**Background**

A firm rents out bench rigs for inspection, dispensing and testing. It needs a ball screw linear slide module that hire customers can bolt in, misuse and send back. The firm adds its own motor, coupling and sensors. Some hires will add a sheet cover or a smaller servo motor.

**Goals**

- Stroke 60 mm. Payload 30 kg, mounted level, with its centre of mass up to 50 mm above the table.
- Thrust 341 N. Speed 200 mm/s.
- Return to a position within 0.02 mm.
- Customers will overrun the travel at full thrust. Neither end may be damaged.
- Keep out workshop dust. Regreasing must not need dismantling.

**Constraints**

- Motor: NEMA 23 stepper, 1.2 N m, pilot 38.1 mm, M4 screws on a 47.14 mm square, shaft 8 mm in diameter and 21 mm long. The coupling has 8 mm bores and is 25 mm in diameter and 35 mm long.
- Mounting plate: four M5 threads on 100 x 30 mm. The plate ends 80 mm beyond the motor-side pair, and the motor may hang below it.
- Tooling: four M5 on a 30 mm square. Sensor flag: two M2.5, 30 mm apart across the travel.
- Sensors clamp anywhere along the travel with M3 square nuts, 5.5 mm wide and 1.8 mm thick.
- At most 260 mm long without the motor, 75 mm wide and 65 mm high overall. Table at most 40 mm above the plate.
- Mass at most 2 kg, since one rig carries the slide on another axis.
- 1,000 a year, at a selling price of at most 400 euros.
- The maker is a mid-sized motion-component works. It can call on casting, forging, presswork, moulding, sheet and wire work, machining, grinding, heat treatment and coating, and it buys catalogue parts. It has no thread rolling or thread grinding.

The designer's answer:

**What 341 N asks of screw and guide**

The thrust accelerates 30 kg at 341/30 = 11.4 m/s². If the table lies 10 mm above the screw, the load's centre is 60 mm above it, and the carriage is tipped by 341 N x 60 mm = 20.5 N m. This moment, more than the 294 N of weight, sizes the guide.

A 5 mm lead needs 2,400 rpm for 200 mm/s and 341 x 5/(2π x 0.9) = 0.30 N m, a quarter of the motor's 1.2 N m. A 2 mm lead would need 6,000 rpm. A 10 mm lead would need 0.60 N m, and a stepper loses torque with speed.

**One block inside a U-shaped rail**

The usual layout is a base plate with two bought guide rails and a bought nut under a table. A 10 mm plate, a nut about 24 mm across and an 8 mm table already make 42 mm, over the 40 mm limit before any clearance. The bought guides and nut also carry other makers' margins.

Instead, a steel channel is both frame and guide, and one steel block is ball nut, guide carriage and table. The screw lies 23 mm above the plate and the table 33 mm. The channel is 60 mm wide and 23 mm high, with its walls 44 mm apart.

**Two ball circuits and a nut in one block**

Each side has a closed circuit of thirty 4 mm balls. They run along the wall, turn in the end caps and return through the block. Twelve lie in the 51 mm track, and its ends are eased over 3 mm, so I count on ten. The outermost of these sits 19.1 mm from the middle and takes about 20,500 x 19.1/2,960 = 132 N from tipping, where 2,960 mm² is the sum of the squared distances over both rows. Weight adds 15 N. The tracks are gothic arches of 2.16 mm radius, which keep the contact pressure near 2,500 MPa by estimate, still to be tested.

The nut has 2.5 turns of 2.5 mm balls. A return tube over the screw would cross 12 mm from the axis, and the table is only 10 mm away. The tube therefore goes under the block, and the rail's floor dips to 7.4 mm to leave 1.6 mm below the tube's strap. Graded balls preload nut and guide lightly, because play on reversal would use up the 0.02 mm.

**Fixing the screw at one end**

A single deep-groove bearing has axial play. Two angular contact bearings, 10 x 22 x 6 mm and back to back, hold the motor end. The 12 mm screw has a groove root of 10.05 mm, just over the 10 mm journal. The groove ends in a relief before a full shoulder, which gives 24 mm² of contact: 167 MPa at a locknut pull of 4 kN. The tail bearing floats in the end plate.

The housing's screws lie below the screw axis, so thrust tips the housing. Each upper M3 takes 341 x 22.5 x 16.5/(2 x (16.5² + 4.5²)) = 216 N.

**Room for motor and coupling**

The housing is open at the top and sides, so a key reaches the coupling. A separate adapter carries the NEMA 23 face. Without it, the housing has threads for small servo motors. The adapter reaches 5.85 mm below the mounting face, but starts 84 mm from the bolts, past the plate's edge.

**Running into the ends**

Two polyurethane buffers at each end leave 62 mm of travel. At 341 N their flat tips see 341/(2 x 18.8 mm²) = 9 MPa. A stalled motor can push 1.2 x 2π x 0.9/0.005 = 1,357 N, or 36 MPa, and at the end plate each upper housing screw then takes about 860 N. At the motor end the buffers meet screw heads, which cover only part of them, so the pressure there is higher. They can shorten by 3.85 mm before steel meets metal.

**Dust, grease and sensors**

Rubber wipers follow the screw and the tracks, and side lips close the gaps above the rail. One nipple feeds both guide circuits and the nut through channels in the cap. The end plate has a recess for it, because it stands 0.8 mm further out than the buffers.

A slotted aluminium bar along one wall takes the sensors. The other wall has the same threads. The module has no cables or hoses of its own.

**Making 1,000 a year for the price**

- **Rail:** bearing steel 100Cr6, milled from a drawn U section. Solid bar would mean cutting the whole channel away. Only the tracks are induction hardened, then ground and lapped.
- **Block:** 16MnCr5, milled and turned, case hardened, then ground and lapped. It needs hard tracks around a tough core with threads.
- **Screw:** with no thread rolls or thread grinder, we cut the groove into hardened, straightened shafting and lap it. No quench follows that could bend it.
- **Housing, end plate, adapter:** milled 6061-T6. A die casting would still need its bores and faces milled, and 1,000 a year hardly repays the die. In steel these three would weigh about 0.97 kg instead of 0.33 kg, and take the module past 2 kg.
- **End caps and turn guides:** moulded acetal. Their curved ball paths and grease channels would be slow to mill in 2,000 caps and 4,000 guides.
- **Wipers and buffers:** moulded. Wiper plates are laser cut.
- **Bought:** balls, bearings, screws, spring washers, dowels, clip and nipple.

**Assembly and service**

The nut balls are laid in grease, the return tube is strapped on and the screw is wound in. Caps, wires, lips, wipers and buffers follow, and then the guide balls are pressed in past the wires. The carriage slides into the rail. The housing goes on with its bearings, then the locknut.

The dowels have 0.1 mm of play all round in housing and end plate. Each is tightened with the carriage run up to it, so the screw centres it. Holes in the housing's motor wall let the key through, and the adapter covers them afterwards.

To mount the module, the user runs the carriage to one end and then the other to uncover each pair of M5 holes. With the motor on, this takes current, because its brake otherwise holds the screw. The coupling is clamped to the motor first and enters through the adapter.

**Check against the brief**

- Stroke: met, 62 mm between buffers against 60 mm.
- Payload of 30 kg with its centre 50 mm up: to be tested, because the ball pressure is an estimate.
- Thrust: to be tested for the nut's balls and the housing joint; it needs 0.30 of the motor's 1.2 N m. Speed: to be tested with the firm's motor, whose torque at 2,400 rpm must cover the 0.30 N m, the wipers' drag and its own rotor's acceleration.
- Return within 0.02 mm: to be tested.
- Overruns: to be tested, first at the motor end and with a stalled motor, then with 30 kg at 200 mm/s, whose 0.6 J the pressures above leave out. If steel meets metal, the buffers must be larger.
- Dust: to be tested.
- Regreasing: met without a sheet cover and missed with one, which may have to come off first. Before it is hired out, the cover therefore needs an opening with a lid over the space in front of the nipple, its size to be tried with the gun. With the carriage at the motor end there is 61 mm in front of the nipple, so the gun needs a short or angled nozzle.
- Motor face: met, a 38.12 mm bore for the 38.1 mm pilot and M4 on 47.14 mm. Mounting, tooling and flag holes: met, for M5 on 100 x 30 mm, M5 on 30 x 30 mm and M2.5 30 mm apart.
- Cover and smaller servo motor: threads provided, four M3 for each.
- Coupling: met, 25 mm in a 26.35 mm bore. Its 35 mm length grips 9 mm of the screw and 12 mm of the motor shaft.
- Plate edge: met, 84 mm against 80 mm.
- Sensor nuts: met, 5.5 x 1.8 mm in a slot 6 mm wide and 2.2 mm deep.
- Size: met, 230 x 65 x 57.7 mm within 260 x 75 x 65 mm. Table: met, 33 mm of at most 40 mm.
- Mass: met, about 1.6 kg of the 2 kg allowed.
- Price: not costed. Parts, labour and margin must be added up against the 400 euros before release. The drawn U section, the one-piece block and the moulded caps serve it.

Three weak spots stay open. Housing and end plate stand 11.5 mm above the table, so a centred tooling plate longer than about 74 mm needs a riser to stay clear when the buffers give. The blackened steel needs an oil film between hires. The firm has yet to be asked whether it will supply the riser and do the oiling.

The third is a hazard: the screw can be driven backward, and a customer who bolts the module upright would see 30 kg drop when the current fails. Safety in this misuse is missed. Before release, every motor the firm fits, the smaller servo included, must therefore have a brake that closes without current and holds well over 294 x 5/(2π) = 234 N mm, which makes the motor longer, heavier and dearer. The firm has to agree to that, and a brake has to be chosen for each motor. The model still lacks both this brake and the cover's opening with its lid.

design.py (build123d, millimetres) builds the pieces and their assembly, and ends with product, the parts list, where each made piece names the folder of its shop programs. Part 1 of 2:

FILE: design.py
"""Ball screw stage: 60 mm steel U-rail, 12 x 5 screw, 60 mm stroke, NEMA 23 motor face.

x lies across the rail, y along it away from the motor, and heights count from the rail's base.
"""

from math import atan2, cos, degrees, hypot, pi, radians, sin, sqrt, tan

from build123d import *


def mirrored(points):
    """The points, and then their mirror images across the middle of the stage."""
    return [*points, *((-u, v) for u, v in reversed(points) if u)]


def four(u, v, middle=0):
    """The corners of a rectangular pattern about (0, middle)."""
    return mirrored([(u, middle - v), (u, middle + v)])


def on_circle(d, angle, middle):
    """Four places on a circle about (0, middle), at that angle above and below the level."""
    return four(d / 2 * cos(radians(angle)), d / 2 * sin(radians(angle)), middle)


# General
AXIS_Z = 23
EDGE = 0.5
LEAD_IN = 0.3
DRAFT = 0.5  # on mouldings
PITCH = {2.5: 0.45, 3: 0.5, 4: 0.7, 5: 0.8, 10: 1}
CLEARANCE = {2.5: 2.9, 3: 3.4, 4: 4.5}
SOCKET_HEAD = {3: (5.5, 3, 2.5), 4: (7, 4, 3)}  # ISO 4762: head diameter, head height, key
BUTTON_HEAD = {2.5: (4.7, 1.4, 1.5), 3: (5.7, 1.65, 2)}  # ISO 7380
SUNK_HEAD = {2.5: (4.7, 1.5)}  # ISO 7046: head diameter, head height
WASHER_D, WASHER_BORE, WASHER_T = 5.6, 3.1, 1  # DIN 7980 M3, drawn pressed flat and without its split

# Rail
RAIL_L, RAIL_W, RAIL_H = 150, 60, 23
CHANNEL_W, FLOOR_Z, LEDGE_Z = 44, 7.4, 11
FLOOR_W, FLOOR_R, LEDGE_W, LEDGE_STEP, LEDGE_R = 15, 8, 1.3, 0.6, 2
RELIEF = 0.5
BASE_RELIEFS = [(-25, -20), (-10, 10), (20, 25)]  # from x to x
SIDE_RELIEF, SIDE_BAND_TOP = (7, 12.5), 17.5
FOOT_CHAMFER, MOUTH_CHAMFER = 1.3, 0.8
SHOULDER_X, SHOULDER_Z, SHOULDER_R = 25.5, 19.5, 2
BOLT_YS = (25, 125)
BOLTS = mirrored([(15, y) for y in BOLT_YS])
BOLT_D, BOLT_SEAT_D, BOLT_SEAT_Z = 5.5, 9.5, 3.1  # for M5 socket screws
SENSOR_Z, SENSOR_TAP = 15, 5
FRAME_X, FRAME_ZS = 26, (5, 17)
FRAME_SCREWS = mirrored([(FRAME_X, z) for z in FRAME_ZS])
FRAME_TAP = 7
DOWELS = mirrored([(FRAME_X, sum(FRAME_ZS) / 2)])
DOWEL_D, DOWEL_L, DOWEL_IN_RAIL, DOWEL_SEAT = 3, 10, 6, 4.5  # ISO 2338
DOWEL_PRESS, DOWEL_DRILL, DOWEL_DRILLED = 2.98, 2.8, 7  # reamed in the rail
DOWEL_SLIP = 3.2  # drilled in housing and end plate: the dowels place them, and leave them room to centre on the screw

# Linear guide
CONFORMITY = 0.54  # gothic arches: radius over ball diameter
BALL_PRELOAD = 0.0003  # at each 45 degree contact, about 2 N; it is set by choosing the balls from graded sizes
GUIDE_BALL, GUIDE_BALLS = 4, 30  # in each of two circuits
TRACK_X, TRACK_Z = 21.75, 19
TURN_R, RETURN_D = 4, 4.3
TURN_X, RETURN_X = TRACK_X - TURN_R, TRACK_X - 2 * TURN_R
SPOOL_R, SPOOL_H = 3, 6
SPOOL_PRESS = (0.04, 0.08)  # the cap grips the turn guide on its diameter and over its end faces
ENTRY_D, ENTRY_L, ENTRY_ANGLE = 4.5, 3, 5  # eases the ends of the block's tracks, wider than the turns
TRACK_MOUTH_D, TRACK_MOUTH_L = 5, 0.6  # leads the balls into the rail's tracks
WIRE_D, WIRE_R, WIRE_LEG, WIRE_GAP = 0.6, 1, 4, 0.05  # keeps the loaded balls in the block when it is off the rail
WIRE_X, WIRE_PLAY = TRACK_X + (GUIDE_BALL + WIRE_D) / 2 + WIRE_GAP, 0.15  # in a slot along the bottom of the rail's track
WIRE_HOOK, WIRE_SEAT = 1.1, 1.6  # its hooks snap into the caps, where the wipers shut them in

# Ball screw
SCREW_D, LEAD = 12, 5
NUT_BALL, NUT_BALLS, BALL_CIRCLE_R, NUT_TURNS = 2.5, 53, 6.3, 2.5
LEAD_ANGLE = degrees(atan2(LEAD, 2 * pi * BALL_CIRCLE_R))
NUT_BORE = 13
FLARE_FROM, SCREW_FLARE, NUT_FLARE = 1.1, 110, 60  # where and how wide the grooves open out past the balls' contact
SEAM_TIP, SEAM_DEPTH = 0.3, 0.2
TIP_Y, INPUT_D, INPUT_L = -34, 8, 9  # 8 h6 for the coupling
JOURNAL_D, LOCK_THREAD_L, LOCK_RELIEF_D, LOCK_RELIEF_L = 10, 7, 8.5, 2  # M10 x 1
THREAD_Y = TIP_Y + INPUT_L
RELIEF_Y = THREAD_Y + LOCK_THREAD_L
JOURNAL_Y = RELIEF_Y + LOCK_RELIEF_L
GROOVE_FROM, GROOVE_TO = 4.5, 151.5
SHOULDER_Y, LAND_L, RUN_OUT_D = 0, 1.5, 9.8  # the groove ends in a relief, and leaves the bearings a full shoulder
TAIL_STEP_D, TAIL_STEP_L = 8, 1
TAIL_D, TAIL_END_Y = 6, 159.5
TAIL_SEAT_D = TAIL_D + 0.005  # 6 k5 for the bearing 686
CLIP_GROOVE_D, CLIP_GROOVE_W, CLIP_D, CLIP_T = 4, 0.75, 9, 0.7  # DIN 6799
CENTRE_D, CENTRE_DEPTH = 2.5, 1.25

# Block
BLOCK_L, TABLE_W, TABLE_Z = 51, 42, 33
BLOCK_Z, BLOCK_X, BLOCK_CHAMFER = 12, 21.5, 2.5
PAD_X, PAD_CHAMFER, DECK_Z = 10, 1, 32.5
RECESS_L, RECESS_X, RECESS_Z, RECESS_R = 15, 8, 31.5, 2
TABLE_HOLES, TABLE_TAP = four(15, 15), 8  # M5
FLAG_HOLES, FLAG_TAP = mirrored([(15, 0)]), 5  # M2.5
LIP_LOW, LIP_HIGH = 23.3, 29.7
DOVETAIL_DEPTH, DOVETAIL_ANGLE = 1.4, 60  # holds the side lip
CAP_SCREWS, CAP_TAP = mirrored([(15.5, 26)]), 5  # M3, depth
PEGS, PEG_D, PEG_L, PEG_DRAFT, PEG_HOLE = mirrored([(16.5, 14.5)]), 2.4, 2, 2, (2.5, 3)

# Ball return under the block
TUBE_D, TUBE_BORE, TUBE_R, TUBE_Z = 3.4, 2.8, 5.2, 11
LEG = (BALL_CIRCLE_R, NUT_TURNS * LEAD / 2)
LEGS = [LEG, (-LEG[0], -LEG[1])]
TUBE_ANGLE, TUBE_HALF = degrees(atan2(LEG[1], LEG[0])), hypot(*LEG)
MOUTH_DROP, TONGUE_DROP, TONGUE_R = 4.3, 2.4, 0.8
TONGUE_TIP, TONGUE_ROOT = (0.1, 0.7), (-0.7, 1.8)  # its edges, outward from the leg's middle: it fills the screw's groove
RAMP_D, RAMP_SHIFT = 2, 0.45  # thins the tongue's tip from inside
LEG_HOLE, LEG_BELL_D, LEG_BELL_DEPTH = 3.5, 5.5, 3.5
TUBE_SLOT_W, TUBE_SLOT_DEPTH = 4, 2
STRAP_L, STRAP_W, STRAP_T, STRAP_R = 34, 6.5, 0.3, 1.2
STRAP_CROWN, STRAP_ANGLE, STRAP_PITCH, STRAP_TAP = 2.2, 60, 27, 4.5
STRAP_PRELOAD = 0.4  # presses the tube's ends onto the floors of their holes with about 20 N
STRAP_RISE = BLOCK_Z - TUBE_Z + TUBE_D / 2 - STRAP_PRELOAD
STRAP_SCREWS = [(way * STRAP_PITCH / 2 * sin(radians(TUBE_ANGLE)), -way * STRAP_PITCH / 2 * cos(radians(TUBE_ANGLE))) for way in (1, -1)]

# Carriage ends
CAP_T, CAP_CHAMFER, WIPER_T, PLATE_T = 8.5, 2, 1, 0.5
SCOOP_R, SCOOP_ROOT, SCOOP_FROM = 1.8, 2, 2.8
PORT, PORT_TAP = (-10, 29), 7.5  # M3, depth
GREASE_W, GREASE_DEPTH, GREASE_R, GREASE_Z, GREASE_BEND = 0.8, 1, 8, 13.2, 1.8
CORE_DEPTH, CORE_R = 6.5, 9.3
CORE_POCKET = [(6, 14.6), (10.4, 14.6), (10.4, 20), (6, 20)]
CORE_PINS = {2: [*mirrored([(6.5, 30.2), (16.8, 30.2)]), (-PORT[0], PORT[1])], 2.6: mirrored([(13, 14.5)]), 3: mirrored([(11, 24)])}  # by diameter
NOTCH_X, NOTCH_W, NOTCH_L, NOTCH_DEPTH = 4, 4, 0.7, 0.6  # in the cap's top, at its seam with the block
WIPER_WEB, WIPER_BITE = 0.9, 0.2  # it bites on the tracks, and on the screw's crest and groove
WIPER_HOLE, WIPER_OFFSET = 11.2, 0.8  # the arc that follows the groove
BEAD_W, BEAD_SQUEEZE = 0.8, 0.25
BOSS_D, CAP_HOLE, FLANGE_PLAY = 6, 3.5, 0.2
BUFFERS, BUFFER_D, BUFFER_OUT = mirrored([(11, 17)]), 6, 5.5
BUFFER_FLANGE = 8
NIPPLE_AF, NIPPLE_L, NIPPLE_THREAD, NIPPLE_BORE = 5.5, 6.3, 8, 1.5  # thread length
LIP_L, LIP_X = BLOCK_L + 2 * (CAP_T + WIPER_T), 20.8
LIP_SQUEEZE = 0.1  # on each flank of the dovetail
LIP_BLADE = [(22, 23.4), (25.5, 22.7), (26.1, 22.3), (26.7, 23), (25.8, 23.8), (21.3, 24.5), (LIP_X, 25)]  # drawn free, 0.2 into the rail's top
CARRIAGE_HALF = BLOCK_L / 2 + CAP_T + WIPER_T + PLATE_T + BUFFER_OUT
CARRIAGE_Y = 61.5

# Housing and end plate
FRAME_W, FRAME_LOW, FRAME_TOP, FRAME_CHAMFER = 59.6, 0.5, 44.5, 1
STEP_X, STEP_Z, STEP_L = 28, 40.5, 14.5  # the seat of the optional cover
COVER_X, COVER_Y, COVER_TAP, COVER_SINK = 12, 7, 8, 0.6  # M3
HOUSING_L, BEARING_WALL, WINDOW_L, FLANGE_T = 59, 18.5, 30.5, 14
WINDOW_W, WINDOW_LOW, WINDOW_TOP, WINDOW_R = 40, 10, 34.5, 4
TOP_WINDOW_R = 1.6
MOTOR_BORE, KEY_HOLE = 30, 4.5
MOTOR_CIRCLE = 40
ADAPTER_SCREWS, ADAPTER_TAP = on_circle(MOTOR_CIRCLE, 45, AXIS_Z), 8.5  # M4, depth
SPARE_HOLES, SPARE_TAP = on_circle(MOTOR_CIRCLE, 30, AXIS_Z), 6  # M3 for small servo motors, depth
SHAFT_HOLE = 17
END_T, HEAD_SLOT_W, HEAD_SLOT_DEPTH = 11, 6, 4
NIPPLE_RECESS_D, NIPPLE_RECESS_DEPTH = 7.5, 5  # depth

# Bearings
THRUST_D, THRUST_W, THRUST_RING = 22, 6, 13.8  # a matched pair of angular contact bearings 7900, back to back
TAIL_BEARING_D, TAIL_BEARING_W, TAIL_RING = 13, 5, 8.2  # ball bearing 686, width
THRUST_SEAT_D, TAIL_BORE = THRUST_D + 0.01, TAIL_BEARING_D + 0.015  # H7, and G7 for the ring that floats; both are masked for anodising
RING_GAP = 0.3  # between a bought bearing's two rings
RETAINER_D, RETAINER_H, RETAINER_FACE, RETAINER_BORE = 34, 24, 3, 14.5
SPIGOT_L, SPIGOT_PLAY, SPIGOT_BORE = 2, 0.04, SHAFT_HOLE
RETAINER_SCREWS, RETAINER_TAP = on_circle(28, 30, AXIS_Z), 6  # M3, depth
RETAINER_GAP = 0.6  # under the flange, so that the screws' whole pull clamps the outer rings of the narrowest pair that ISO 492 allows
RETAINER_T, RETAINER_SPIGOT = RETAINER_FACE - RETAINER_GAP, SPIGOT_L + RETAINER_GAP
SEAT_DEPTH = SPIGOT_L + 2 * THRUST_W
COLLAR_D, COLLAR_BORE, COLLAR_L = 13.8, 10.05, BEARING_WALL - SEAT_DEPTH
SKIRT_BORE, SKIRT_L = SCREW_D + 0.1, GROOVE_FROM - SHOULDER_Y
SHOULDER_COLLAR_L = GROOVE_FROM + SPIGOT_L
LOCKNUT_AF, LOCKNUT_D, LOCKNUT_L, LOCKNUT_BOSS_D, LOCKNUT_BOSS_L = 16, 19, 6.2, 14, 0.7
LOCKNUT_Y = -SEAT_DEPTH - COLLAR_L
SET_SCREW_AT, SET_SCREW_L = (LOCKNUT_L + LOCKNUT_BOSS_L) / 2, 3
PAD_D, PAD_L = 2.4, 1.4
TAIL_BEARING_Y = GROOVE_TO + TAIL_STEP_L
CLIP_Y = TAIL_BEARING_Y + TAIL_BEARING_W

# Motor adapter, NEMA 23
ADAPTER_W, ADAPTER_T, ADAPTER_R = 57.7, 10, 4
PILOT_D, PILOT_DEPTH, ADAPTER_BORE = 38.12, 3, 26.35  # the pilot is 38.1 +0.03/0, masked for anodising
MOTOR_HOLES, MOTOR_TAP = four(47.14 / 2, 47.14 / 2, AXIS_Z), 8  # M4
ADAPTER_SEAT_D, ADAPTER_SEAT_DEPTH = 8, 7
BASE_Z = ADAPTER_W / 2 - AXIS_Z

# Sensor rail
SENSOR_W, SENSOR_H, SENSOR_WALL = 5, 8, 1
SENSOR_MOUTH, SENSOR_STEP, SENSOR_SEAT_D = 4.2, 1.8, 5
SENSOR_SINK_D, SENSOR_HEAD_X, SENSOR_SCREW_L = 4, 1.75, 6  # the sunk heads stay under the step, so that M3 square nuts slide past

# Travel between the buffers
NEAR_STOP = RETAINER_FACE + SOCKET_HEAD[3][1] + CARRIAGE_HALF - CARRIAGE_Y
FAR_STOP = RAIL_L - CARRIAGE_HALF - CARRIAGE_Y

UP, DOWN, AHEAD, BACK, RIGHT, LEFT = (0, 0, 1), (0, 0, -1), (0, 1, 0), (0, -1, 0), (1, 0, 0), (-1, 0, 0)
AXIS = [(0, AXIS_Z)]
STANDING = (Align.CENTER, Align.CENTER, Align.MIN)
HANGING = (Align.CENTER, Align.CENTER, Align.MAX)


def across(y):
    """The plane across the stage at y: sketches on it are in x and z, and its normal points to the motor."""
    return Plane.XZ.offset(-y)


def at_y(y, points):
    return [(x, y, z) for x, z in points]


def at_z(z, points):
    return [(x, y, z) for x, y in points]


def sensor_holes(side):
    return [(side * RAIL_W / 2, y, SENSOR_Z) for y in BOLT_YS]


def cover_holes(y):
    return at_z(FRAME_TOP, mirrored([(COVER_X, y)]))


def pilot_depth(d, depth):
    """How deep the tap drill goes under a blind thread."""
    return depth + 3 * PITCH[d]


def holes(points, outward, d, depth, lead_in=0):
    """Holes into the face that looks outward."""
    with Locations(*[Plane(point, z_dir=outward) for point in points]):
        Cylinder(d / 2, depth, align=HANGING, mode=Mode.SUBTRACT)
        if lead_in:
            Cone(d / 2, d / 2 + lead_in, lead_in, align=HANGING, mode=Mode.SUBTRACT)


def tapped_holes(points, outward, d, depth, drilled=None, lead_in=LEAD_IN):
    holes(points, outward, d, depth, lead_in)
    holes(points, outward, d - PITCH[d], drilled or pilot_depth(d, depth))


def tapers(points, outward, d, depth, angle):
    """Cones into the face that looks outward, d across at the face; the angle is that of one side."""
    with Locations(*[Plane(point, z_dir=outward) for point in points]):
        Cone(d / 2 - depth * tan(radians(angle)), d / 2, depth, align=HANGING, mode=Mode.SUBTRACT)


def dowel_holes(outward):
    holes(at_y(0, DOWELS), outward, DOWEL_SLIP, DOWEL_SEAT, LEAD_IN)


def rim(part, axis, end):
    """The outer edges of the first (0) or last (-1) face along the axis."""
    return part.faces().sort_by(axis)[end].outer_wire().edges()


def arch(ball):
    """Radius of the two arcs of a gothic groove, and how far their centres lie past the ball's, both ways."""
    radius = CONFORMITY * ball
    return radius, (radius - ball / 2 + BALL_PRELOAD) / sqrt(2)


def gothic_groove(ball, centre, way):
    """Section of a ball groove whose bottom lies toward way * x."""
    radius, shift = arch(ball)
    with BuildSketch() as groove:
        with Locations((centre[0] - way * shift, centre[1] - shift)):
            Circle(radius)
        with Locations((centre[0] - way * shift, centre[1] + shift)):
            Circle(radius, mode=Mode.INTERSECT)
    return groove.sketch


def groove_depth(offset):
    """How far the ball screw's arch lies from the circle of the balls' centres, at that offset across the groove."""
    radius, shift = arch(NUT_BALL)
    return sqrt(radius**2 - (abs(offset) + shift) ** 2) - shift


def ball_groove(way, mouth_r, flare_angle):
    """Section of the screw's (-1) or the nut's (1) groove, square to the helix: a gothic arch with flared shoulders."""
    bottom, shoulder = (BALL_CIRCLE_R + way * groove_depth(0), 0), BALL_CIRCLE_R + way * groove_depth(FLARE_FROM)
    mouth, radius = mouth_r - way * 0.1, -way * arch(NUT_BALL)[0]
    flare = FLARE_FROM + abs(mouth - shoulder) * tan(radians(flare_angle / 2))
    with BuildSketch(Plane.XZ.rotated((LEAD_ANGLE, 0, 0))) as section:
        with BuildLine():
            RadiusArc(bottom, (shoulder, FLARE_FROM), radius)
            Polyline((shoulder, FLARE_FROM), (mouth, flare), (mouth, -flare), (shoulder, -FLARE_FROM))
            RadiusArc((shoulder, -FLARE_FROM), bottom, radius)
        make_face()
    return section.sketch


def crest_seam():
    with BuildSketch(Plane.XZ) as section:
        with Locations((SCREW_D / 2, LEAD / 2)):
            Trapezoid(SEAM_TIP + 4 * SEAM_DEPTH, 2 * SEAM_DEPTH, 45, rotation=90)
    return section.sketch


def one_turn(section):
    """Sweeps a section through one right-handed turn about z, from +x at z = 0."""
    with BuildPart() as turn:
        sweep(section, path=Edge.make_helix(LEAD, LEAD, BALL_CIRCLE_R), is_frenet=True)
    return turn.part


TRACKS, WIRE_SLOT = mirrored([(TRACK_X, TRACK_Z)]), WIRE_D + 2 * WIRE_PLAY


def rail_section():
    side, wall = RAIL_W / 2, CHANNEL_W / 2
    with BuildSketch() as section:
        Polygon(*mirrored([
            (side - FOOT_CHAMFER, 0), (side, FOOT_CHAMFER),
            (side, SIDE_RELIEF[0]), (side - RELIEF, SIDE_RELIEF[0] + RELIEF), (side - RELIEF, SIDE_RELIEF[1] - RELIEF), (side, SIDE_RELIEF[1]),
            (side, SIDE_BAND_TOP), (side - RELIEF, SIDE_BAND_TOP + RELIEF), (side - RELIEF, SHOULDER_Z), (SHOULDER_X, RAIL_H),
            (wall + MOUTH_CHAMFER, RAIL_H), (wall, RAIL_H - MOUTH_CHAMFER),
            (wall, LEDGE_Z), (wall - LEDGE_W, LEDGE_Z), (wall - LEDGE_W - LEDGE_STEP, LEDGE_Z - LEDGE_STEP), (FLOOR_W / 2, FLOOR_Z)]), align=None)
        fillet(section.vertices().filter_by(lambda v: abs(v.X) >= SHOULDER_X and v.Y >= SHOULDER_Z), SHOULDER_R)
        for corner, radius in (((FLOOR_W / 2, FLOOR_Z), FLOOR_R), ((wall - LEDGE_W - LEDGE_STEP, LEDGE_Z - LEDGE_STEP), LEDGE_R)):
            fillet([section.vertices().sort_by_distance((x, z, 0))[0] for x, z in mirrored([corner])], radius)
        for left, right in BASE_RELIEFS:
            Polygon((left, 0), (right, 0), (right - RELIEF, RELIEF), (left + RELIEF, RELIEF), align=None, mode=Mode.SUBTRACT)
        for way in (1, -1):
            add(gothic_groove(GUIDE_BALL, (way * TRACK_X, TRACK_Z), way), mode=Mode.SUBTRACT)
        with Locations((0, TRACK_Z)):
            Rectangle(2 * WIRE_X + WIRE_SLOT, WIRE_SLOT, mode=Mode.SUBTRACT)
    return section.sketch


def make_rail():
    with BuildPart() as rail:
        extrude(across(RAIL_L) * rail_section(), RAIL_L)
        holes(at_z(0, BOLTS), DOWN, BOLT_D, LEDGE_Z, LEAD_IN)
        holes(at_z(LEDGE_Z, BOLTS), UP, BOLT_SEAT_D, LEDGE_Z - BOLT_SEAT_Z)
        for side in (1, -1):
            tapped_holes(sensor_holes(side), (side, 0, 0), 2.5, SENSOR_TAP)
        for y, outward in ((0, BACK), (RAIL_L, AHEAD)):
            tapped_holes(at_y(y, FRAME_SCREWS), outward, 3, FRAME_TAP)
            holes(at_y(y, DOWELS), outward, DOWEL_PRESS, DOWEL_IN_RAIL, LEAD_IN)
            holes(at_y(y, DOWELS), outward, DOWEL_DRILL, DOWEL_DRILLED)
            tapers(at_y(y, TRACKS), outward, TRACK_MOUTH_D, TRACK_MOUTH_L, 45)

        # Lead-in for the side lips
        with BuildSketch(Plane.YZ):
            for y in (0, RAIL_L):
                Polygon((y - LEAD_IN, RAIL_H), (y, RAIL_H - LEAD_IN), (y + LEAD_IN, RAIL_H), align=None)
        extrude(amount=RAIL_W / 2, both=True, mode=Mode.SUBTRACT)
    return rail.part


TABLE_X, DOVETAIL_X = TABLE_W / 2, TABLE_W / 2 - DOVETAIL_DEPTH
UNDERCUT = DOVETAIL_DEPTH / tan(radians(DOVETAIL_ANGLE))
CARRIAGE_SIDE = [(BLOCK_X - BLOCK_CHAMFER, BLOCK_Z), (BLOCK_X, BLOCK_Z + BLOCK_CHAMFER), (BLOCK_X, LIP_LOW - (BLOCK_X - TABLE_X)),
                 (TABLE_X, LIP_LOW), (DOVETAIL_X, LIP_LOW - UNDERCUT), (DOVETAIL_X, LIP_HIGH + UNDERCUT), (TABLE_X, LIP_HIGH)]
CAP_TOP = [(TABLE_X, DECK_Z - CAP_CHAMFER), (TABLE_X - CAP_CHAMFER, DECK_Z)]
CAP_OUTLINE = mirrored(CARRIAGE_SIDE + CAP_TOP)
PLATE_OUTLINE = mirrored([(TABLE_X - BLOCK_CHAMFER, BLOCK_Z), (TABLE_X, BLOCK_Z + BLOCK_CHAMFER), *CAP_TOP])
RETURNS = mirrored([(RETURN_X, TRACK_Z)])


def make_block():
    """Ball nut, guide block and load table in one."""
    half = BLOCK_L / 2
    with BuildPart() as block:
        with BuildSketch(across(0)):
            Polygon(*mirrored([*CARRIAGE_SIDE, (TABLE_X, TABLE_Z - PAD_CHAMFER), (TABLE_X - PAD_CHAMFER, TABLE_Z), (PAD_X + EDGE, TABLE_Z), (PAD_X, DECK_Z)]), align=None)
            for way in (1, -1):
                add(gothic_groove(GUIDE_BALL, (way * TRACK_X, TRACK_Z), -way), mode=Mode.SUBTRACT)
        extrude(amount=half, both=True)

        # Four pads, parted by the recesses for the sensor flag
        with BuildSketch(Plane.XY.offset(RECESS_Z)):
            with Locations(*mirrored([(RECESS_X + TABLE_X / 2, 0)])):
                RectangleRounded(TABLE_X, RECESS_L, RECESS_R)
        extrude(amount=TABLE_Z - RECESS_Z, mode=Mode.SUBTRACT)
        with BuildSketch(Plane.YZ):
            for y, z in mirrored([(RECESS_L / 2, TABLE_Z), (half, TABLE_Z)]):
                Polygon((y - EDGE, z), (y, z - EDGE), (y + EDGE, z), align=None)
        extrude(amount=TABLE_X, both=True, mode=Mode.SUBTRACT)
        tapped_holes(at_z(TABLE_Z, TABLE_HOLES), UP, 5, TABLE_TAP)
        tapped_holes(at_z(RECESS_Z, FLAG_HOLES), UP, 2.5, FLAG_TAP)

        # Nut bore, return holes, eased ends of the tracks, and the seats of the end caps
        for y, outward in ((-half, BACK), (half, AHEAD)):
            holes(at_y(y, AXIS), outward, NUT_BORE, half, LEAD_IN)
            holes(at_y(y, RETURNS), outward, RETURN_D, half, LEAD_IN)
            tapers(at_y(y, TRACKS), outward, ENTRY_D, ENTRY_L, ENTRY_ANGLE)
            holes(at_y(y, PEGS), outward, *PEG_HOLE, LEAD_IN)
            tapped_holes(at_y(y, CAP_SCREWS), outward, 3, CAP_TAP)

        # Seat of the return tube
        with BuildSketch(Plane.XY.offset(BLOCK_Z)):
            SlotCenterToCenter(2 * TUBE_HALF, TUBE_SLOT_W, rotation=TUBE_ANGLE)
        extrude(amount=TUBE_SLOT_DEPTH, mode=Mode.SUBTRACT)
        holes(at_z(BLOCK_Z, LEGS), DOWN, LEG_BELL_D, LEG_BELL_DEPTH)
        holes(at_z(BLOCK_Z, LEGS), DOWN, LEG_HOLE, AXIS_Z - BLOCK_Z)
        tapped_holes(at_z(BLOCK_Z, STRAP_SCREWS), DOWN, 2.5, STRAP_TAP)

        # Nut groove: it crosses the top of the bore in the middle of the block
        turns = int(half / LEAD) + 1
        with Locations(*[Plane((0, k * LEAD, AXIS_Z), x_dir=UP, z_dir=AHEAD) for k in range(-turns, turns)]):
            add(one_turn(ball_groove(1, NUT_BORE / 2, NUT_FLARE)), mode=Mode.SUBTRACT)
    return block.part


def make_screw():
    """Along z, which is the stage's y."""
    steps = [(INPUT_D, TIP_Y, THREAD_Y), (JOURNAL_D, THREAD_Y, RELIEF_Y), (LOCK_RELIEF_D, RELIEF_Y, JOURNAL_Y),
             (JOURNAL_D, JOURNAL_Y, SHOULDER_Y), (RUN_OUT_D, SHOULDER_Y, GROOVE_FROM), (SCREW_D, GROOVE_FROM, GROOVE_TO), (TAIL_STEP_D, GROOVE_TO, TAIL_BEARING_Y),
             (TAIL_SEAT_D, TAIL_BEARING_Y, CLIP_Y), (CLIP_GROOVE_D, CLIP_Y, CLIP_Y + CLIP_GROOVE_W), (TAIL_D, CLIP_Y + CLIP_GROOVE_W, TAIL_END_Y)]
    with BuildPart() as screw:
        with BuildSketch(Plane.XZ) as outline:
            Polygon((0, TIP_Y), *[(d / 2, y) for d, *ends in steps for y in ends], (0, TAIL_END_Y), align=None)
            for d, y in ((INPUT_D, TIP_Y), (JOURNAL_D, THREAD_Y), (JOURNAL_D, JOURNAL_Y), (TAIL_D, TAIL_END_Y)):
                chamfer(outline.vertices().sort_by_distance((d / 2, y, 0))[0], EDGE)
            for y, way in ((TIP_Y, 1), (TAIL_END_Y, -1)):
                Polygon((0, y), (CENTRE_D / 2, y), (0, y + way * CENTRE_DEPTH), align=None, mode=Mode.SUBTRACT)
        revolve(axis=Axis.Z)

        with Locations(*[(0, 0, k * LEAD) for k in range(int(GROOVE_TO / LEAD) + 1)]):
            add(one_turn(ball_groove(-1, SCREW_D / 2, SCREW_FLARE)), mode=Mode.SUBTRACT)
        with Locations(*[(0, 0, k * LEAD) for k in range(-1, int(GROOVE_TO / LEAD) + 1)]):
            add(one_turn(crest_seam()), mode=Mode.SUBTRACT)

        # The shoulder that the bearings are clamped against
        with Locations((0, 0, SHOULDER_Y)):
            Cylinder(SCREW_D / 2, LAND_L, align=STANDING)
    return screw.part


def tube_line():
    """Centre line of the return tube, in the block's frame, from the far leg to the near one."""
    with BuildLine(Plane.XZ.rotated((0, 0, TUBE_ANGLE))) as line:
        FilletPolyline((TUBE_HALF, AXIS_Z), (TUBE_HALF, TUBE_Z), (-TUBE_HALF, TUBE_Z), (-TUBE_HALF, AXIS_Z), radius=TUBE_R)
    return line.wire()


TONGUE = [(LEG[1] + y, AXIS_Z - drop) for y, drop in [(-TUBE_D, MOUTH_DROP), (TONGUE_ROOT[0], MOUTH_DROP), (TONGUE_TIP[0], TONGUE_DROP),
                                                      (TONGUE_TIP[1], TONGUE_DROP), (TONGUE_ROOT[1], MOUTH_DROP), (TUBE_D, MOUTH_DROP)]]
RAMP = (LEG[0] - RAMP_SHIFT, LEG[1] + TONGUE_TIP[0])


def make_return_tube():
    """Each end is cut back beside the screw, all but a broad, tapered tongue that lifts the balls out of the groove."""
    with BuildPart() as tube:
        with BuildSketch(Plane.XY.offset(AXIS_Z)):
            with Locations(LEG):
                Circle(TUBE_D / 2)
                Circle(TUBE_BORE / 2, mode=Mode.SUBTRACT)
        sweep(path=tube_line())
        for way in (1, -1):
            with BuildSketch(Plane.YZ) as mouth:
                Polygon(*[(way * y, z) for y, z in [*TONGUE, (TONGUE[-1][0], AXIS_Z + 1), (TONGUE[0][0], AXIS_Z + 1)]], align=None)
                fillet([mouth.vertices().sort_by_distance((way * y, z, 0))[0] for y, z in (TONGUE[1], TONGUE[-2])], TONGUE_R)
            extrude(mouth.sketch, BALL_CIRCLE_R, dir=(way, 0, 0), mode=Mode.SUBTRACT)
            with Locations((way * RAMP[0], way * RAMP[1], AXIS_Z - TONGUE_DROP)):
                Sphere(RAMP_D / 2, mode=Mode.SUBTRACT)
    return tube.part


def make_tube_strap():
    """A leaf spring, drawn unloaded: its feet bear on z = 0, and its crown presses on the tube."""
    foot = STRAP_CROWN / 2 + STRAP_RISE / tan(radians(STRAP_ANGLE))
    shift = STRAP_T * tan(radians(STRAP_ANGLE / 2))
    inner = mirrored([(STRAP_L / 2, 0), (foot, 0), (STRAP_CROWN / 2, STRAP_RISE)])
    outer = mirrored([(STRAP_L / 2, STRAP_T), (foot + shift, STRAP_T), (STRAP_CROWN / 2 + shift, STRAP_RISE + STRAP_T)])
    with BuildPart() as strap:
        with BuildSketch(Plane.XZ) as section:
            Polygon(*inner, *reversed(outer), align=None)
            for corners, radius in ((inner[2:4] + [outer[1], outer[4]], STRAP_R), (outer[2:4] + [inner[1], inner[4]], STRAP_R + STRAP_T)):
                fillet([section.vertices().sort_by_distance((*corner, 0))[0] for corner in corners], radius)
        extrude(amount=STRAP_W / 2, both=True)
        holes(at_z(0, mirrored([(STRAP_PITCH / 2, 0)])), DOWN, CLEARANCE[2.5], STRAP_T)
    return strap.part


def ball_turn():
    """The room in the cap for one half turn of the guide balls and their turn guide, about z."""
    seat_r, seat_h, r = SPOOL_R - SPOOL_PRESS[0] / 2, (SPOOL_H - SPOOL_PRESS[1]) / 2, RETURN_D / 2
    with BuildPart() as room:
        with BuildSketch(Plane.XZ):
            with BuildLine():
                Polyline((TURN_R, r), (seat_r, r), (seat_r, seat_h), (0, seat_h), (0, -seat_h), (seat_r, -seat_h), (seat_r, -r), (TURN_R, -r))
                ThreePointArc((TURN_R, -r), (TURN_R + r, 0), (TURN_R, r))
            make_face()
        revolve(axis=Axis.Z, revolution_arc=180)
    return room.part


def scoop_section():
    with BuildSketch() as section:
        with Locations(*mirrored([(TRACK_X - SCOOP_ROOT / 2, TRACK_Z)])):
            SlotCenterToCenter(SCOOP_ROOT, 2 * SCOOP_R)
    return section.sketch


def scoops():
    """They reach into the rail's tracks and lead the balls into the turns."""
    with BuildPart() as pair:
        extrude(across(SCOOP_FROM) * scoop_section(), SCOOP_FROM - CAP_T, taper=DRAFT)
    return pair.part


def bosses():
    """They pass through the wiper, so that the cap screws clamp the cap and not the rubber."""
    with BuildPart() as pair:
        with BuildSketch(across(CAP_T)):
            with Locations(*CAP_SCREWS):
                Circle(BOSS_D / 2)
        extrude(amount=-WIPER_T, taper=DRAFT)
    return pair.part


def wire_seats():
    """Grooves in the cap's outer face for the ends of the retaining wires, each with a pocket for the hook."""
    middles = mirrored([(WIRE_X - WIRE_LEG / 2, CAP_T)])
    with BuildPart() as pair:
        with BuildSketch(Plane.XY.offset(TRACK_Z)):
            with Locations(*middles):
                Rectangle(WIRE_LEG + WIRE_SLOT, 2 * WIRE_SEAT)
                with Locations((0, -WIRE_D - WIRE_SEAT)):
                    RectangleRounded(WIRE_LEG - WIRE_D, 2 * WIRE_SEAT, WIRE_R - WIRE_D / 2, mode=Mode.SUBTRACT)
        extrude(amount=WIRE_SLOT / 2, both=True)
    return pair.part


def make_end_cap():
    """Its face at y = 0 lies on the block."""
    port_angle = atan2(PORT[1] - AXIS_Z, -PORT[0])
    outlet, inlet = mirrored([(GREASE_R * cos(port_angle), AXIS_Z + GREASE_R * sin(port_angle))])
    tee = (0, AXIS_Z - GREASE_R)
    branches = mirrored([(RETURN_X, TRACK_Z), (RETURN_X, GREASE_Z + GREASE_BEND), (RETURN_X - GREASE_BEND, GREASE_Z)])
    with BuildPart() as cap:
        with BuildSketch(across(0)):
            Polygon(*CAP_OUTLINE, align=None)
        extrude(amount=-CAP_T, taper=DRAFT)
        add(scoops())
        add(bosses())
        add(wire_seats(), mode=Mode.SUBTRACT)
        with Locations(*at_y(0, mirrored([(TURN_X, TRACK_Z)]))):
            add(ball_turn(), mode=Mode.SUBTRACT)

        # Grease runs from the port to a tee under the screw; from there three ways of one section and length lead to both turns and to the nut
        with BuildSketch(across(0)):
            SlotArc(Edge.make_three_point_arc(inlet, tee, outlet), GREASE_W)
            for a, b in [(PORT, inlet), (outlet, AXIS[0]), (tee, (0, GREASE_Z)), *zip(branches, branches[1:])]:
                SlotCenterPoint((Vector(a) + Vector(b)) / 2, b, GREASE_W)
        extrude(amount=-GREASE_DEPTH, mode=Mode.SUBTRACT)

        # Two notches at the seam take a blade to prise the cap off
        with Locations(*at_y(0, mirrored([(NOTCH_X, DECK_Z)]))):
            Box(NOTCH_W, 2 * NOTCH_L, 2 * NOTCH_DEPTH, mode=Mode.SUBTRACT)

        # Cored pockets keep the walls even
        with BuildSketch(across(0)) as pockets:
            for way in (1, -1):
                Polygon(*[(way * x, z) for x, z in CORE_POCKET], align=None)
            with Locations(*AXIS):
                Circle(CORE_R, mode=Mode.SUBTRACT)
            fillet(pockets.vertices(), EDGE)
            for d, points in CORE_PINS.items():
                with Locations(*points):
                    Circle(d / 2)
        extrude(amount=-CORE_DEPTH, taper=DRAFT, mode=Mode.SUBTRACT)
        with BuildSketch(across(0)):
            with Locations(*AXIS):
                Circle(NUT_BORE / 2)
            with Locations(*CAP_SCREWS):
                Circle(CAP_HOLE / 2)
        extrude(amount=-CAP_T - WIPER_T, taper=DRAFT, mode=Mode.SUBTRACT)
        tapped_holes(at_y(CAP_T, [PORT]), AHEAD, 3, PORT_TAP, drilled=CAP_T)
        with BuildSketch(across(0)):
            with Locations(*PEGS):
                Circle(PEG_D / 2)
        extrude(amount=PEG_L, taper=PEG_DRAFT)
    return cap.part


def make_turn_guide():
    """Half a spool, the inside of a ball turn; its flat face lies on the block."""
    with BuildPart() as guide:
        with BuildSketch(Plane.XZ) as section:
            Rectangle(SPOOL_R, SPOOL_H, align=(Align.MIN, Align.CENTER))
            chamfer(section.vertices().group_by(Axis.X)[-1], LEAD_IN)
            with Locations((TURN_R, 0)):
                Circle(RETURN_D / 2, mode=Mode.SUBTRACT)
        revolve(axis=Axis.Z, revolution_arc=180)
    return guide.part


WIRE_HALF = BLOCK_L / 2 + CAP_T - WIRE_D / 2
WIRE_LINE = [(x, y) for y, x in mirrored([(WIRE_HOOK - WIRE_HALF, WIRE_X - WIRE_LEG), (-WIRE_HALF, WIRE_X - WIRE_LEG), (-WIRE_HALF, WIRE_X)])]


def make_retaining_wire():
    """A spring clip along the right-hand row of loaded balls, in the block's frame."""
    with BuildPart() as wire:
        with BuildLine(Plane.XY.offset(TRACK_Z)) as line:
            FilletPolyline(*WIRE_LINE, radius=WIRE_R)
        with BuildSketch(Plane((*WIRE_LINE[0], TRACK_Z), z_dir=BACK)):
            Circle(WIRE_D / 2)
        sweep(path=line.wire())
    return wire.part


def make_wiper():
    """Drawn as moulded. The plate squeezes only its beads, which hold it at the bosses and seal the grease port."""
    beads = [*((p, BOSS_D + FLANGE_PLAY) for p in CAP_SCREWS), (PORT, CLEARANCE[3])]
    groove_angle = 2 * pi * (BLOCK_L / 2 + CAP_T) / LEAD
    with BuildPart() as wiper:
        with BuildSketch(across(WIPER_T)):
            Polygon(*CAP_OUTLINE, align=None)
            with Locations(*TRACKS):
                Circle(GUIDE_BALL / 2 + WIPER_BITE)
            with Locations(*mirrored([(WIRE_X, TRACK_Z)])):
                Circle((WIRE_SLOT + WIPER_BITE) / 2)
        extrude(amount=WIPER_WEB)
        with BuildSketch(across(WIPER_T)):
            for point, d in beads:
                with Locations(point):
                    Circle(d / 2 + BEAD_W)
        extrude(amount=WIPER_T + BEAD_SQUEEZE)
        for point, d in [*beads, *((p, BUFFER_FLANGE + FLANGE_PLAY) for p in BUFFERS)]:
            holes(at_y(WIPER_T, [point]), AHEAD, d, WIPER_T + BEAD_SQUEEZE)

        # The hole has the screw's section and winds with its lead, so that it wipes both crest and groove
        with BuildSketch(across(0), mode=Mode.PRIVATE) as section:
            with Locations(*AXIS):
                Circle(SCREW_D / 2 - WIPER_BITE)
                with Locations((-WIPER_OFFSET * sin(groove_angle), -WIPER_OFFSET * cos(groove_angle))):
                    Circle(WIPER_HOLE / 2, mode=Mode.INTERSECT)
        add(Solid.extrude_linear_with_rotation(section.sketch.face(), (0, 0, AXIS_Z), (0, 2 * WIPER_T, 0), 720 * WIPER_T / LEAD), mode=Mode.SUBTRACT)
    return wiper.part


PLATE_HOLES = [*((p, CLEARANCE[3]) for p in (*CAP_SCREWS, PORT)), *((p, BUFFER_D + FLANGE_PLAY) for p in BUFFERS), (AXIS[0], NUT_BORE)]


def make_wiper_plate():
    with BuildPart() as plate:
        with BuildSketch(across(PLATE_T)):
            Polygon(*PLATE_OUTLINE, align=None)
            for point, d in PLATE_HOLES:
                with Locations(point):
                    Circle(d / 2, mode=Mode.SUBTRACT)
        extrude(amount=PLATE_T)
    return plate.part


def make_buffer():
    """Its flange is held between the cap and the wiper plate."""
    with BuildPart() as buffer:
        Cylinder(BUFFER_FLANGE / 2, WIPER_T, align=STANDING)
        with BuildSketch(Plane.XY.offset(WIPER_T)):
            Circle(BUFFER_D / 2)
        extrude(amount=PLATE_T + BUFFER_OUT, taper=DRAFT)
        fillet(rim(buffer, Axis.Z, -1), EDGE)
    return buffer.part


LIP_OUTLINE = [(DOVETAIL_X, LIP_LOW - UNDERCUT - LIP_SQUEEZE), (TABLE_X, LIP_LOW - LIP_SQUEEZE), *LIP_BLADE,
               (LIP_X, LIP_HIGH + UNDERCUT * (TABLE_X - LIP_X) / DOVETAIL_DEPTH + LIP_SQUEEZE), (DOVETAIL_X, LIP_HIGH + UNDERCUT + LIP_SQUEEZE)]


def make_side_lip():
    """Covers the gap between block and rail; its back is squeezed into the dovetail of block and caps, between the wiper plates."""
    with BuildPart() as lip:
        with BuildSketch(across(0)):
            Polygon(*LIP_OUTLINE, align=None)
        extrude(amount=LIP_L / 2, both=True)
    return lip.part


FRAME_FOOT = [(FRAME_W / 2 - FRAME_CHAMFER, FRAME_LOW), (FRAME_W / 2, FRAME_LOW + FRAME_CHAMFER)]
PLAIN_OUTLINE = mirrored([*FRAME_FOOT, (FRAME_W / 2, FRAME_TOP - FRAME_CHAMFER), (FRAME_W / 2 - FRAME_CHAMFER, FRAME_TOP)])
STEPPED_OUTLINE = mirrored([*FRAME_FOOT, (FRAME_W / 2, STEP_Z - (FRAME_W / 2 - STEP_X)), (STEP_X, STEP_Z),
                            (STEP_X, FRAME_TOP - FRAME_CHAMFER), (STEP_X - FRAME_CHAMFER, FRAME_TOP)])
WINDOW_END = BEARING_WALL + WINDOW_L


def make_housing():
    """Its face at y = 0 lies on the rail's end."""
    window_y, recess_y = -(BEARING_WALL + WINDOW_END) / 2, -(FLANGE_T + WINDOW_END) / 2
    with BuildPart() as housing:
        with BuildSketch(across(0)):
            Polygon(*STEPPED_OUTLINE, align=None)
        extrude(amount=STEP_L)
        with BuildSketch(across(-STEP_L)):
            Polygon(*PLAIN_OUTLINE, align=None)
        extrude(amount=HOUSING_L - STEP_L)
        chamfer(rim(housing, Axis.Y, 0) + rim(housing, Axis.Y, -1), EDGE)

        # Side recesses for the rail screws, and the windows round the coupling
        for side in (1, -1):
            with BuildSketch(Plane.YZ.offset(side * WINDOW_W / 2)):
                with Locations((recess_y, 0)):
                    RectangleRounded(WINDOW_END - FLANGE_T, 2 * WINDOW_TOP, WINDOW_R)
            extrude(amount=side * FRAME_W, mode=Mode.SUBTRACT)
        with BuildSketch(Plane.YZ):
            with Locations((window_y, (WINDOW_LOW + WINDOW_TOP) / 2)):
                RectangleRounded(WINDOW_L, WINDOW_TOP - WINDOW_LOW, WINDOW_R)
        extrude(amount=FRAME_W, both=True, mode=Mode.SUBTRACT)
        with BuildSketch(Plane.XY.offset(FRAME_TOP)):
            with Locations((0, window_y)):
                RectangleRounded(WINDOW_W, WINDOW_L, TOP_WINDOW_R)
        extrude(amount=WINDOW_TOP - WINDOW_R - FRAME_TOP, mode=Mode.SUBTRACT)
        chamfer(housing.faces().sort_by(Axis.Z)[-1].inner_wires()[0].edges(), EDGE)

        # Motor face; its bore runs on as a trough in the floor
        holes(at_y(-HOUSING_L, AXIS), BACK, MOTOR_BORE, HOUSING_L - BEARING_WALL, LEAD_IN)
        holes(at_y(-HOUSING_L, FRAME_SCREWS), BACK, KEY_HOLE, HOUSING_L - WINDOW_END, LEAD_IN)
        tapped_holes(at_y(-HOUSING_L, ADAPTER_SCREWS), BACK, 4, ADAPTER_TAP)
        tapped_holes(at_y(-HOUSING_L, SPARE_HOLES), BACK, 3, SPARE_TAP)

        # Rail face and bearing seat
        holes(at_y(0, AXIS), AHEAD, THRUST_SEAT_D, SEAT_DEPTH, LEAD_IN)
        holes(at_y(0, AXIS), AHEAD, SHAFT_HOLE, BEARING_WALL)
        holes(at_y(0, FRAME_SCREWS), AHEAD, CLEARANCE[3], FLANGE_T, LEAD_IN)
        dowel_holes(AHEAD)
        tapped_holes(at_y(0, RETAINER_SCREWS), AHEAD, 3, RETAINER_TAP)
        tapped_holes(cover_holes(-COVER_Y), UP, 3, COVER_TAP, lead_in=COVER_SINK)
    return housing.part


def make_end_plate():
    """Its face at y = 0 lies on the rail's end; the tail bearing floats in its bore."""
    with BuildPart() as plate:
        with BuildSketch(across(END_T)):
            Polygon(*STEPPED_OUTLINE, align=None)
        extrude(amount=END_T)
        chamfer(rim(plate, Axis.Y, 0) + rim(plate, Axis.Y, -1), EDGE)
        with BuildSketch(across(END_T)):
            with Locations(*mirrored([(FRAME_W / 2, FRAME_ZS[1])])):
                SlotCenterToCenter(FRAME_W - 2 * FRAME_X, HEAD_SLOT_W)
            with Locations(*mirrored([(FRAME_W / 2, 0)])):
                RectangleRounded(FRAME_W - 2 * FRAME_X + HEAD_SLOT_W, 2 * FRAME_ZS[0] + HEAD_SLOT_W, HEAD_SLOT_W / 2)
        extrude(amount=HEAD_SLOT_DEPTH, mode=Mode.SUBTRACT)
        for y, outward in ((0, BACK), (END_T, AHEAD)):
            holes(at_y(y, AXIS), outward, TAIL_BORE, END_T, EDGE)
        holes(at_y(0, [PORT]), BACK, NIPPLE_RECESS_D, NIPPLE_RECESS_DEPTH, EDGE)
        holes(at_y(0, FRAME_SCREWS), BACK, CLEARANCE[3], END_T, LEAD_IN)
        dowel_holes(BACK)
        tapped_holes(cover_holes(COVER_Y), UP, 3, COVER_TAP, lead_in=COVER_SINK)
    return plate.part


def make_adapter():
    """NEMA 23 motor face. Its face at y = 0 lies on the housing, and its spigot enters the housing's bore."""
    with BuildPart() as adapter:
        with BuildSketch(across(0)):
            with Locations(*AXIS):
                RectangleRounded(ADAPTER_W, ADAPTER_W, ADAPTER_R)
        extrude(amount=ADAPTER_T)
        chamfer(rim(adapter, Axis.Y, 0) + rim(adapter, Axis.Y, -1), EDGE)
        with BuildSketch(across(SPIGOT_L)):
            with Locations(*AXIS):
                Circle((MOTOR_BORE - SPIGOT_PLAY) / 2)
        extrude(amount=SPIGOT_L)
        chamfer(rim(adapter, Axis.Y, -1), LEAD_IN)
        holes(at_y(-ADAPTER_T, AXIS), BACK, PILOT_D, PILOT_DEPTH, LEAD_IN)
        holes(at_y(-ADAPTER_T, AXIS), BACK, ADAPTER_BORE, ADAPTER_T + SPIGOT_L)
        holes(at_y(-ADAPTER_T, ADAPTER_SCREWS), BACK, ADAPTER_SEAT_D, ADAPTER_SEAT_DEPTH, LEAD_IN)
        holes(at_y(-ADAPTER_T, ADAPTER_SCREWS), BACK, CLEARANCE[4], ADAPTER_T)
        tapped_holes(at_y(-ADAPTER_T, MOTOR_HOLES), BACK, 4, MOTOR_TAP, drilled=ADAPTER_T)
    return adapter.part


def make_retainer():
    """Its flange begins at z = 0; the spigot under it clamps the outer rings."""
    with BuildPart() as retainer:
        with BuildSketch():
            Circle(RETAINER_D / 2)
            Rectangle(RETAINER_D + 2, RETAINER_H, mode=Mode.INTERSECT)
        extrude(amount=RETAINER_T)
        Cylinder((THRUST_D - SPIGOT_PLAY) / 2, RETAINER_SPIGOT, align=HANGING)
        chamfer(rim(retainer, Axis.Z, 0), LEAD_IN)
        holes([(0, 0, -RETAINER_SPIGOT)], DOWN, SPIGOT_BORE, RETAINER_SPIGOT)
        holes([(0, 0, RETAINER_T)], UP, RETAINER_BORE, RETAINER_T)
        holes([(x, z - AXIS_Z, RETAINER_T) for x, z in RETAINER_SCREWS], UP, CLEARANCE[3], RETAINER_T)
    return retainer.part


def make_collar():
    with BuildPart() as collar:
        Cylinder(COLLAR_D / 2, COLLAR_L, align=STANDING)
        for z, outward in ((0, DOWN), (COLLAR_L, UP)):
            holes([(0, 0, z)], outward, COLLAR_BORE, COLLAR_L, LEAD_IN)
    return collar.part

def make_shoulder_collar():
    """Lies between the screw's shoulder and the bearings; its skirt covers the groove's relief."""
    with BuildPart() as collar:
        Cylinder(COLLAR_D / 2, SHOULDER_COLLAR_L, align=STANDING)
        holes([(0, 0, SHOULDER_COLLAR_L)], UP, SKIRT_BORE, SKIRT_L)
        for z, outward in ((0, DOWN), (SHOULDER_COLLAR_L - SKIRT_L, UP)):
            holes([(0, 0, z)], outward, COLLAR_BORE, SHOULDER_COLLAR_L, LEAD_IN)
    return collar.part


CORNER = Vector(1, 1, 0).normalized()


def make_locknut():
    """M10 x 1; its boss at z = 0 bears on the collar."""
    with BuildPart() as nut:
        with BuildSketch(Plane.XY.offset(LOCKNUT_BOSS_L)):
            Circle(LOCKNUT_D / 2)
        extrude(amount=LOCKNUT_L - LOCKNUT_BOSS_L)
        chamfer(rim(nut, Axis.Z, -1), EDGE)
        Box(LOCKNUT_AF, LOCKNUT_AF, LOCKNUT_L, align=STANDING, mode=Mode.INTERSECT)
        Cylinder(LOCKNUT_BOSS_D / 2, LOCKNUT_BOSS_L, align=STANDING)
        holes([(0, 0, LOCKNUT_L)], UP, JOURNAL_D, LOCKNUT_L)
        holes([CORNER * LOCKNUT_D / 2 + Vector(0, 0, SET_SCREW_AT)], CORNER, 3, LOCKNUT_D / 2)
    return nut.part


def make_lock_pad():
    """Keeps the set screw off the thread."""
    with BuildPart() as pad:
        Cylinder(PAD_D / 2, PAD_L, align=STANDING)
    return pad.part


SENSOR_OUTLINE = [(u, v) for v, u in mirrored([
    (SENSOR_H / 2, 0), (SENSOR_H / 2, SENSOR_W), (SENSOR_MOUTH / 2, SENSOR_W), (SENSOR_MOUTH / 2, SENSOR_W - SENSOR_WALL),
    (SENSOR_H / 2 - SENSOR_WALL, SENSOR_W - SENSOR_WALL), (SENSOR_H / 2 - SENSOR_WALL, SENSOR_STEP),
    (SENSOR_MOUTH / 2, SENSOR_STEP), (SENSOR_MOUTH / 2, SENSOR_WALL)])]


def make_sensor_rail():
    """Its back at x = 0 lies on the rail's side."""
    seats = [(SENSOR_W, y, 0) for y in BOLT_YS]
    with BuildPart() as rail:
        with BuildSketch(across(RAIL_L)):
            Polygon(*SENSOR_OUTLINE, align=None)
        extrude(amount=RAIL_L)
        holes(seats, RIGHT, SENSOR_SEAT_D, SENSOR_W - SENSOR_WALL)
        holes([(SENSOR_WALL, y, 0) for y in BOLT_YS], RIGHT, CLEARANCE[2.5], SENSOR_WALL, (SENSOR_SINK_D - CLEARANCE[2.5]) / 2)
    return rail.part


# Bought parts


def key_socket(z, key, depth):
    with BuildSketch(Plane.XY.offset(z)) as socket:
        RegularPolygon(key / 2, 6, major_radius=False)
    extrude(socket.sketch, -depth, mode=Mode.SUBTRACT)


def make_socket_screw(d, length):
    head_d, head_h, key = SOCKET_HEAD[d]
    with BuildPart() as screw:
        Cylinder(head_d / 2, head_h, align=STANDING)
        Cylinder(d / 2, length, align=HANGING)
        chamfer(rim(screw, Axis.Z, 0) + rim(screw, Axis.Z, -1), d / 10)
        key_socket(head_h, key, 0.55 * head_h)
    return screw.part


def make_button_screw(d, length):
    head_d, head_h, key = BUTTON_HEAD[d]
    with BuildPart() as screw:
        with BuildSketch(Plane.XZ):
            with BuildLine():
                Polyline((0.6 * key, head_h), (0, head_h), (0, -length), (0.4 * d, -length), (d / 2, d / 10 - length), (d / 2, 0), (head_d / 2, 0), (head_d / 2, 0.15 * head_h))
                RadiusArc((head_d / 2, 0.15 * head_h), (0.6 * key, head_h), -0.55 * head_d)
            make_face()
        revolve(axis=Axis.Z)
        key_socket(head_h, key, 0.6 * head_h)
    return screw.part


def make_sunk_screw(d, length):
    head_d, head_h = SUNK_HEAD[d]
    with BuildPart() as screw:
        with BuildSketch(Plane.XZ):
            Polygon((0, 0), (0, -length), (0.4 * d, -length), (d / 2, d / 10 - length), (d / 2, -head_h), (head_d / 2, (head_d - d) / 2 - head_h), (head_d / 2, 0), align=None)
        revolve(axis=Axis.Z)

        # Cross recess
        with BuildSketch():
            for turn in (0, 90):
                Rectangle(d, d / 4, rotation=turn)
        extrude(amount=-head_h / 2, mode=Mode.SUBTRACT)
    return screw.part


def make_set_screw():
    with BuildPart() as screw:
        Cylinder(3 / 2, SET_SCREW_L, align=HANGING)
        chamfer(rim(screw, Axis.Z, 0), LEAD_IN)
        key_socket(0, 1.5, 1.2)
    return screw.part


def make_ring(bore, outside, width, edge=0):
    with BuildPart() as ring:
        Cylinder(outside / 2, width, align=STANDING)
        if edge:
            chamfer(ring.edges().filter_by(GeomType.CIRCLE), edge)
        holes([(0, 0, width)], UP, bore, width)
    return ring.part


def make_dowel():
    with BuildPart() as dowel:
        Cylinder(DOWEL_D / 2, DOWEL_L, align=STANDING)
        chamfer(dowel.edges().filter_by(GeomType.CIRCLE), LEAD_IN)
    return dowel.part


def make_ball(d):
    with BuildPart() as ball:
        Sphere(d / 2)
    return ball.part


def make_clip():
    with BuildPart() as clip:
        with BuildSketch():
            Circle(CLIP_D / 2)
            Circle(CLIP_GROOVE_D / 2, mode=Mode.SUBTRACT)
            Rectangle(CLIP_D, 0.84 * CLIP_GROOVE_D, align=(Align.MIN, Align.CENTER), mode=Mode.SUBTRACT)
        extrude(amount=CLIP_T)
    return clip.part


def make_grease_nipple():
    with BuildPart() as nipple:
        with BuildSketch(Plane.XZ) as outline:
            Rectangle(0.6 * NIPPLE_AF, NIPPLE_L, align=Align.MIN)
            fillet(outline.vertices().sort_by_distance((NIPPLE_AF, NIPPLE_L, 0))[0], 2)
        revolve(axis=Axis.Z)
        with BuildSketch():
            RegularPolygon(NIPPLE_AF / 2, 6, major_radius=False)
        extrude(amount=NIPPLE_L, mode=Mode.INTERSECT)
        Cylinder(3 / 2, NIPPLE_THREAD, align=HANGING)
        holes([(0, 0, NIPPLE_L)], UP, NIPPLE_BORE, NIPPLE_L + NIPPLE_THREAD)
    return nipple.part


# Where the balls lie, in the block's frame


CIRCUIT_L = 2 * (BLOCK_L + pi * TURN_R)


def guide_ball_centre(run):
    """So far along the right-hand circuit from the near end of the loaded track."""
    straight, lap = BLOCK_L, CIRCUIT_L / 2
    way, run = (1, run) if run < lap else (-1, run - lap)
    angle = max(run - straight, 0) / TURN_R
    return TURN_X + way * TURN_R * cos(angle), way * (min(run, straight) - straight / 2 + TURN_R * sin(angle)), TRACK_Z


def nut_ball_centres():
    """The balls in the groove, and how far along the tube each of the others lies."""
    turn_l = hypot(2 * pi * BALL_CIRCLE_R, LEAD)
    groove_l, tube_l = NUT_TURNS * turn_l, tube_line().length
    spacing = (groove_l + tube_l) / NUT_BALLS
    loaded = int(groove_l / 2 / spacing)
    turns = [k * spacing / turn_l for k in range(-loaded, loaded + 1)]
    return ([(BALL_CIRCLE_R * sin(2 * pi * t), LEAD * t, AXIS_Z + BALL_CIRCLE_R * cos(2 * pi * t)) for t in turns],
            [(k * spacing - groove_l / 2) / tube_l for k in range(loaded + 1, NUT_BALLS - loaded)])


def facing(point, outward):
    """Puts a piece's origin at the point, with its z pointing outward."""
    return Location(Plane(point, z_dir=outward))


def names(piece, numbers):
    return [f"{piece}-{n}" for n in (range(1, numbers + 1) if isinstance(numbers, int) else numbers)]


if __name__ == "__main__":
    base = Pos(0, 0, BASE_Z)
    carriage = base * Pos(0, CARRIAGE_Y, 0)
    halves = [carriage, carriage * Rot(0, 0, 180)]
    ends = [half * Pos(0, BLOCK_L / 2, 0) for half in halves]
    shaft = base * Pos(0, 0, AXIS_Z) * Rot(-90, 0, 0)
    locknut = shaft * Pos(0, 0, LOCKNUT_Y) * Rot(180, 0, 0)
    set_line = locknut * facing((0, 0, SET_SCREW_AT), CORNER)
    face_y = CAP_T + WIPER_T + PLATE_T
    thrust_places = [shaft * Pos(0, 0, k * THRUST_W - SEAT_DEPTH) for k in range(2)]
    tail_place = shaft * Pos(0, 0, TAIL_BEARING_Y)
    housing_seats = [base * facing(p, BACK) for p in at_y(-FLANGE_T, FRAME_SCREWS)]
    end_seats = [base * facing(p, AHEAD) for p in at_y(RAIL_L + END_T - HEAD_SLOT_DEPTH, FRAME_SCREWS)]
    guide_runs = [(k + 0.5) * CIRCUIT_L / GUIDE_BALLS for k in range(GUIDE_BALLS)]
    guide_centres = [guide_ball_centre(run) for run in guide_runs]
    groove_centres, tube_runs = nut_ball_centres()
    tube = tube_line()

    end_cap, turn_guide, wiper, wiper_plate = make_end_cap(), make_turn_guide(), make_wiper(), make_wiper_plate()
    buffer, side_lip, wire, dowel = make_buffer(), make_side_lip(), make_retaining_wire(), make_dowel()
    guide_ball, nut_ball = make_ball(GUIDE_BALL), make_ball(NUT_BALL)
    thrust_inner = make_ring(JOURNAL_D, THRUST_RING, THRUST_W)
    thrust_outer = make_ring(THRUST_RING + 2 * RING_GAP, THRUST_D, THRUST_W, LEAD_IN)
    washer = make_ring(WASHER_BORE, WASHER_D, WASHER_T)
    housing_screw, end_screw = make_socket_screw(3, 20), make_socket_screw(3, 14)
    retainer_screw, adapter_screw = make_socket_screw(3, 8), make_socket_screw(4, 10)
    cap_screw, strap_screw, sensor_screw = make_button_screw(3, 14), make_button_screw(2.5, 4), make_sunk_screw(2.5, SENSOR_SCREW_L)

    assembly = Compound(children=[
        base * make_rail(),  # Rail-1
        base * make_housing(),  # Housing-1
        base * Pos(0, RAIL_L, 0) * make_end_plate(),  # End plate-1
        base * Pos(0, -HOUSING_L, 0) * make_adapter(),  # Motor adapter-1
        base * Pos(RAIL_W / 2, 0, SENSOR_Z) * make_sensor_rail(),  # Sensor rail-1
        shaft * Pos(0, 0, RETAINER_GAP) * make_retainer(),  # Bearing retainer-1
        *[place * thrust_outer for place in thrust_places],  # Thrust bearing outer ring
        tail_place * make_ring(TAIL_RING + 2 * RING_GAP, TAIL_BEARING_D, TAIL_BEARING_W, LEAD_IN),  # Tail bearing outer ring-1
        *[base * facing(p, way) * dowel for y, way in ((DOWEL_IN_RAIL, BACK), (RAIL_L - DOWEL_IN_RAIL, AHEAD)) for p in at_y(y, DOWELS)],  # Dowel
        *[seat * washer for seat in housing_seats + end_seats],  # Spring washer
        *[seat * Pos(0, 0, WASHER_T) * housing_screw for seat in housing_seats],  # Housing screw
        *[seat * Pos(0, 0, WASHER_T) * end_screw for seat in end_seats],  # End plate screw
        *[base * facing(p, AHEAD) * retainer_screw for p in at_y(RETAINER_FACE, RETAINER_SCREWS)],  # Retainer screw
        *[base * facing(p, BACK) * adapter_screw for p in at_y(ADAPTER_SEAT_DEPTH - ADAPTER_T - HOUSING_L, ADAPTER_SCREWS)],  # Adapter screw
        *[base * Pos(SENSOR_HEAD_X, 0, 0) * facing(p, RIGHT) * sensor_screw for p in sensor_holes(1)],  # Sensor rail screw
        shaft * Rot(0, 0, -90 - 360 * CARRIAGE_Y / LEAD) * make_screw(),  # Ball screw-1
        *[place * thrust_inner for place in thrust_places],  # Thrust bearing inner ring
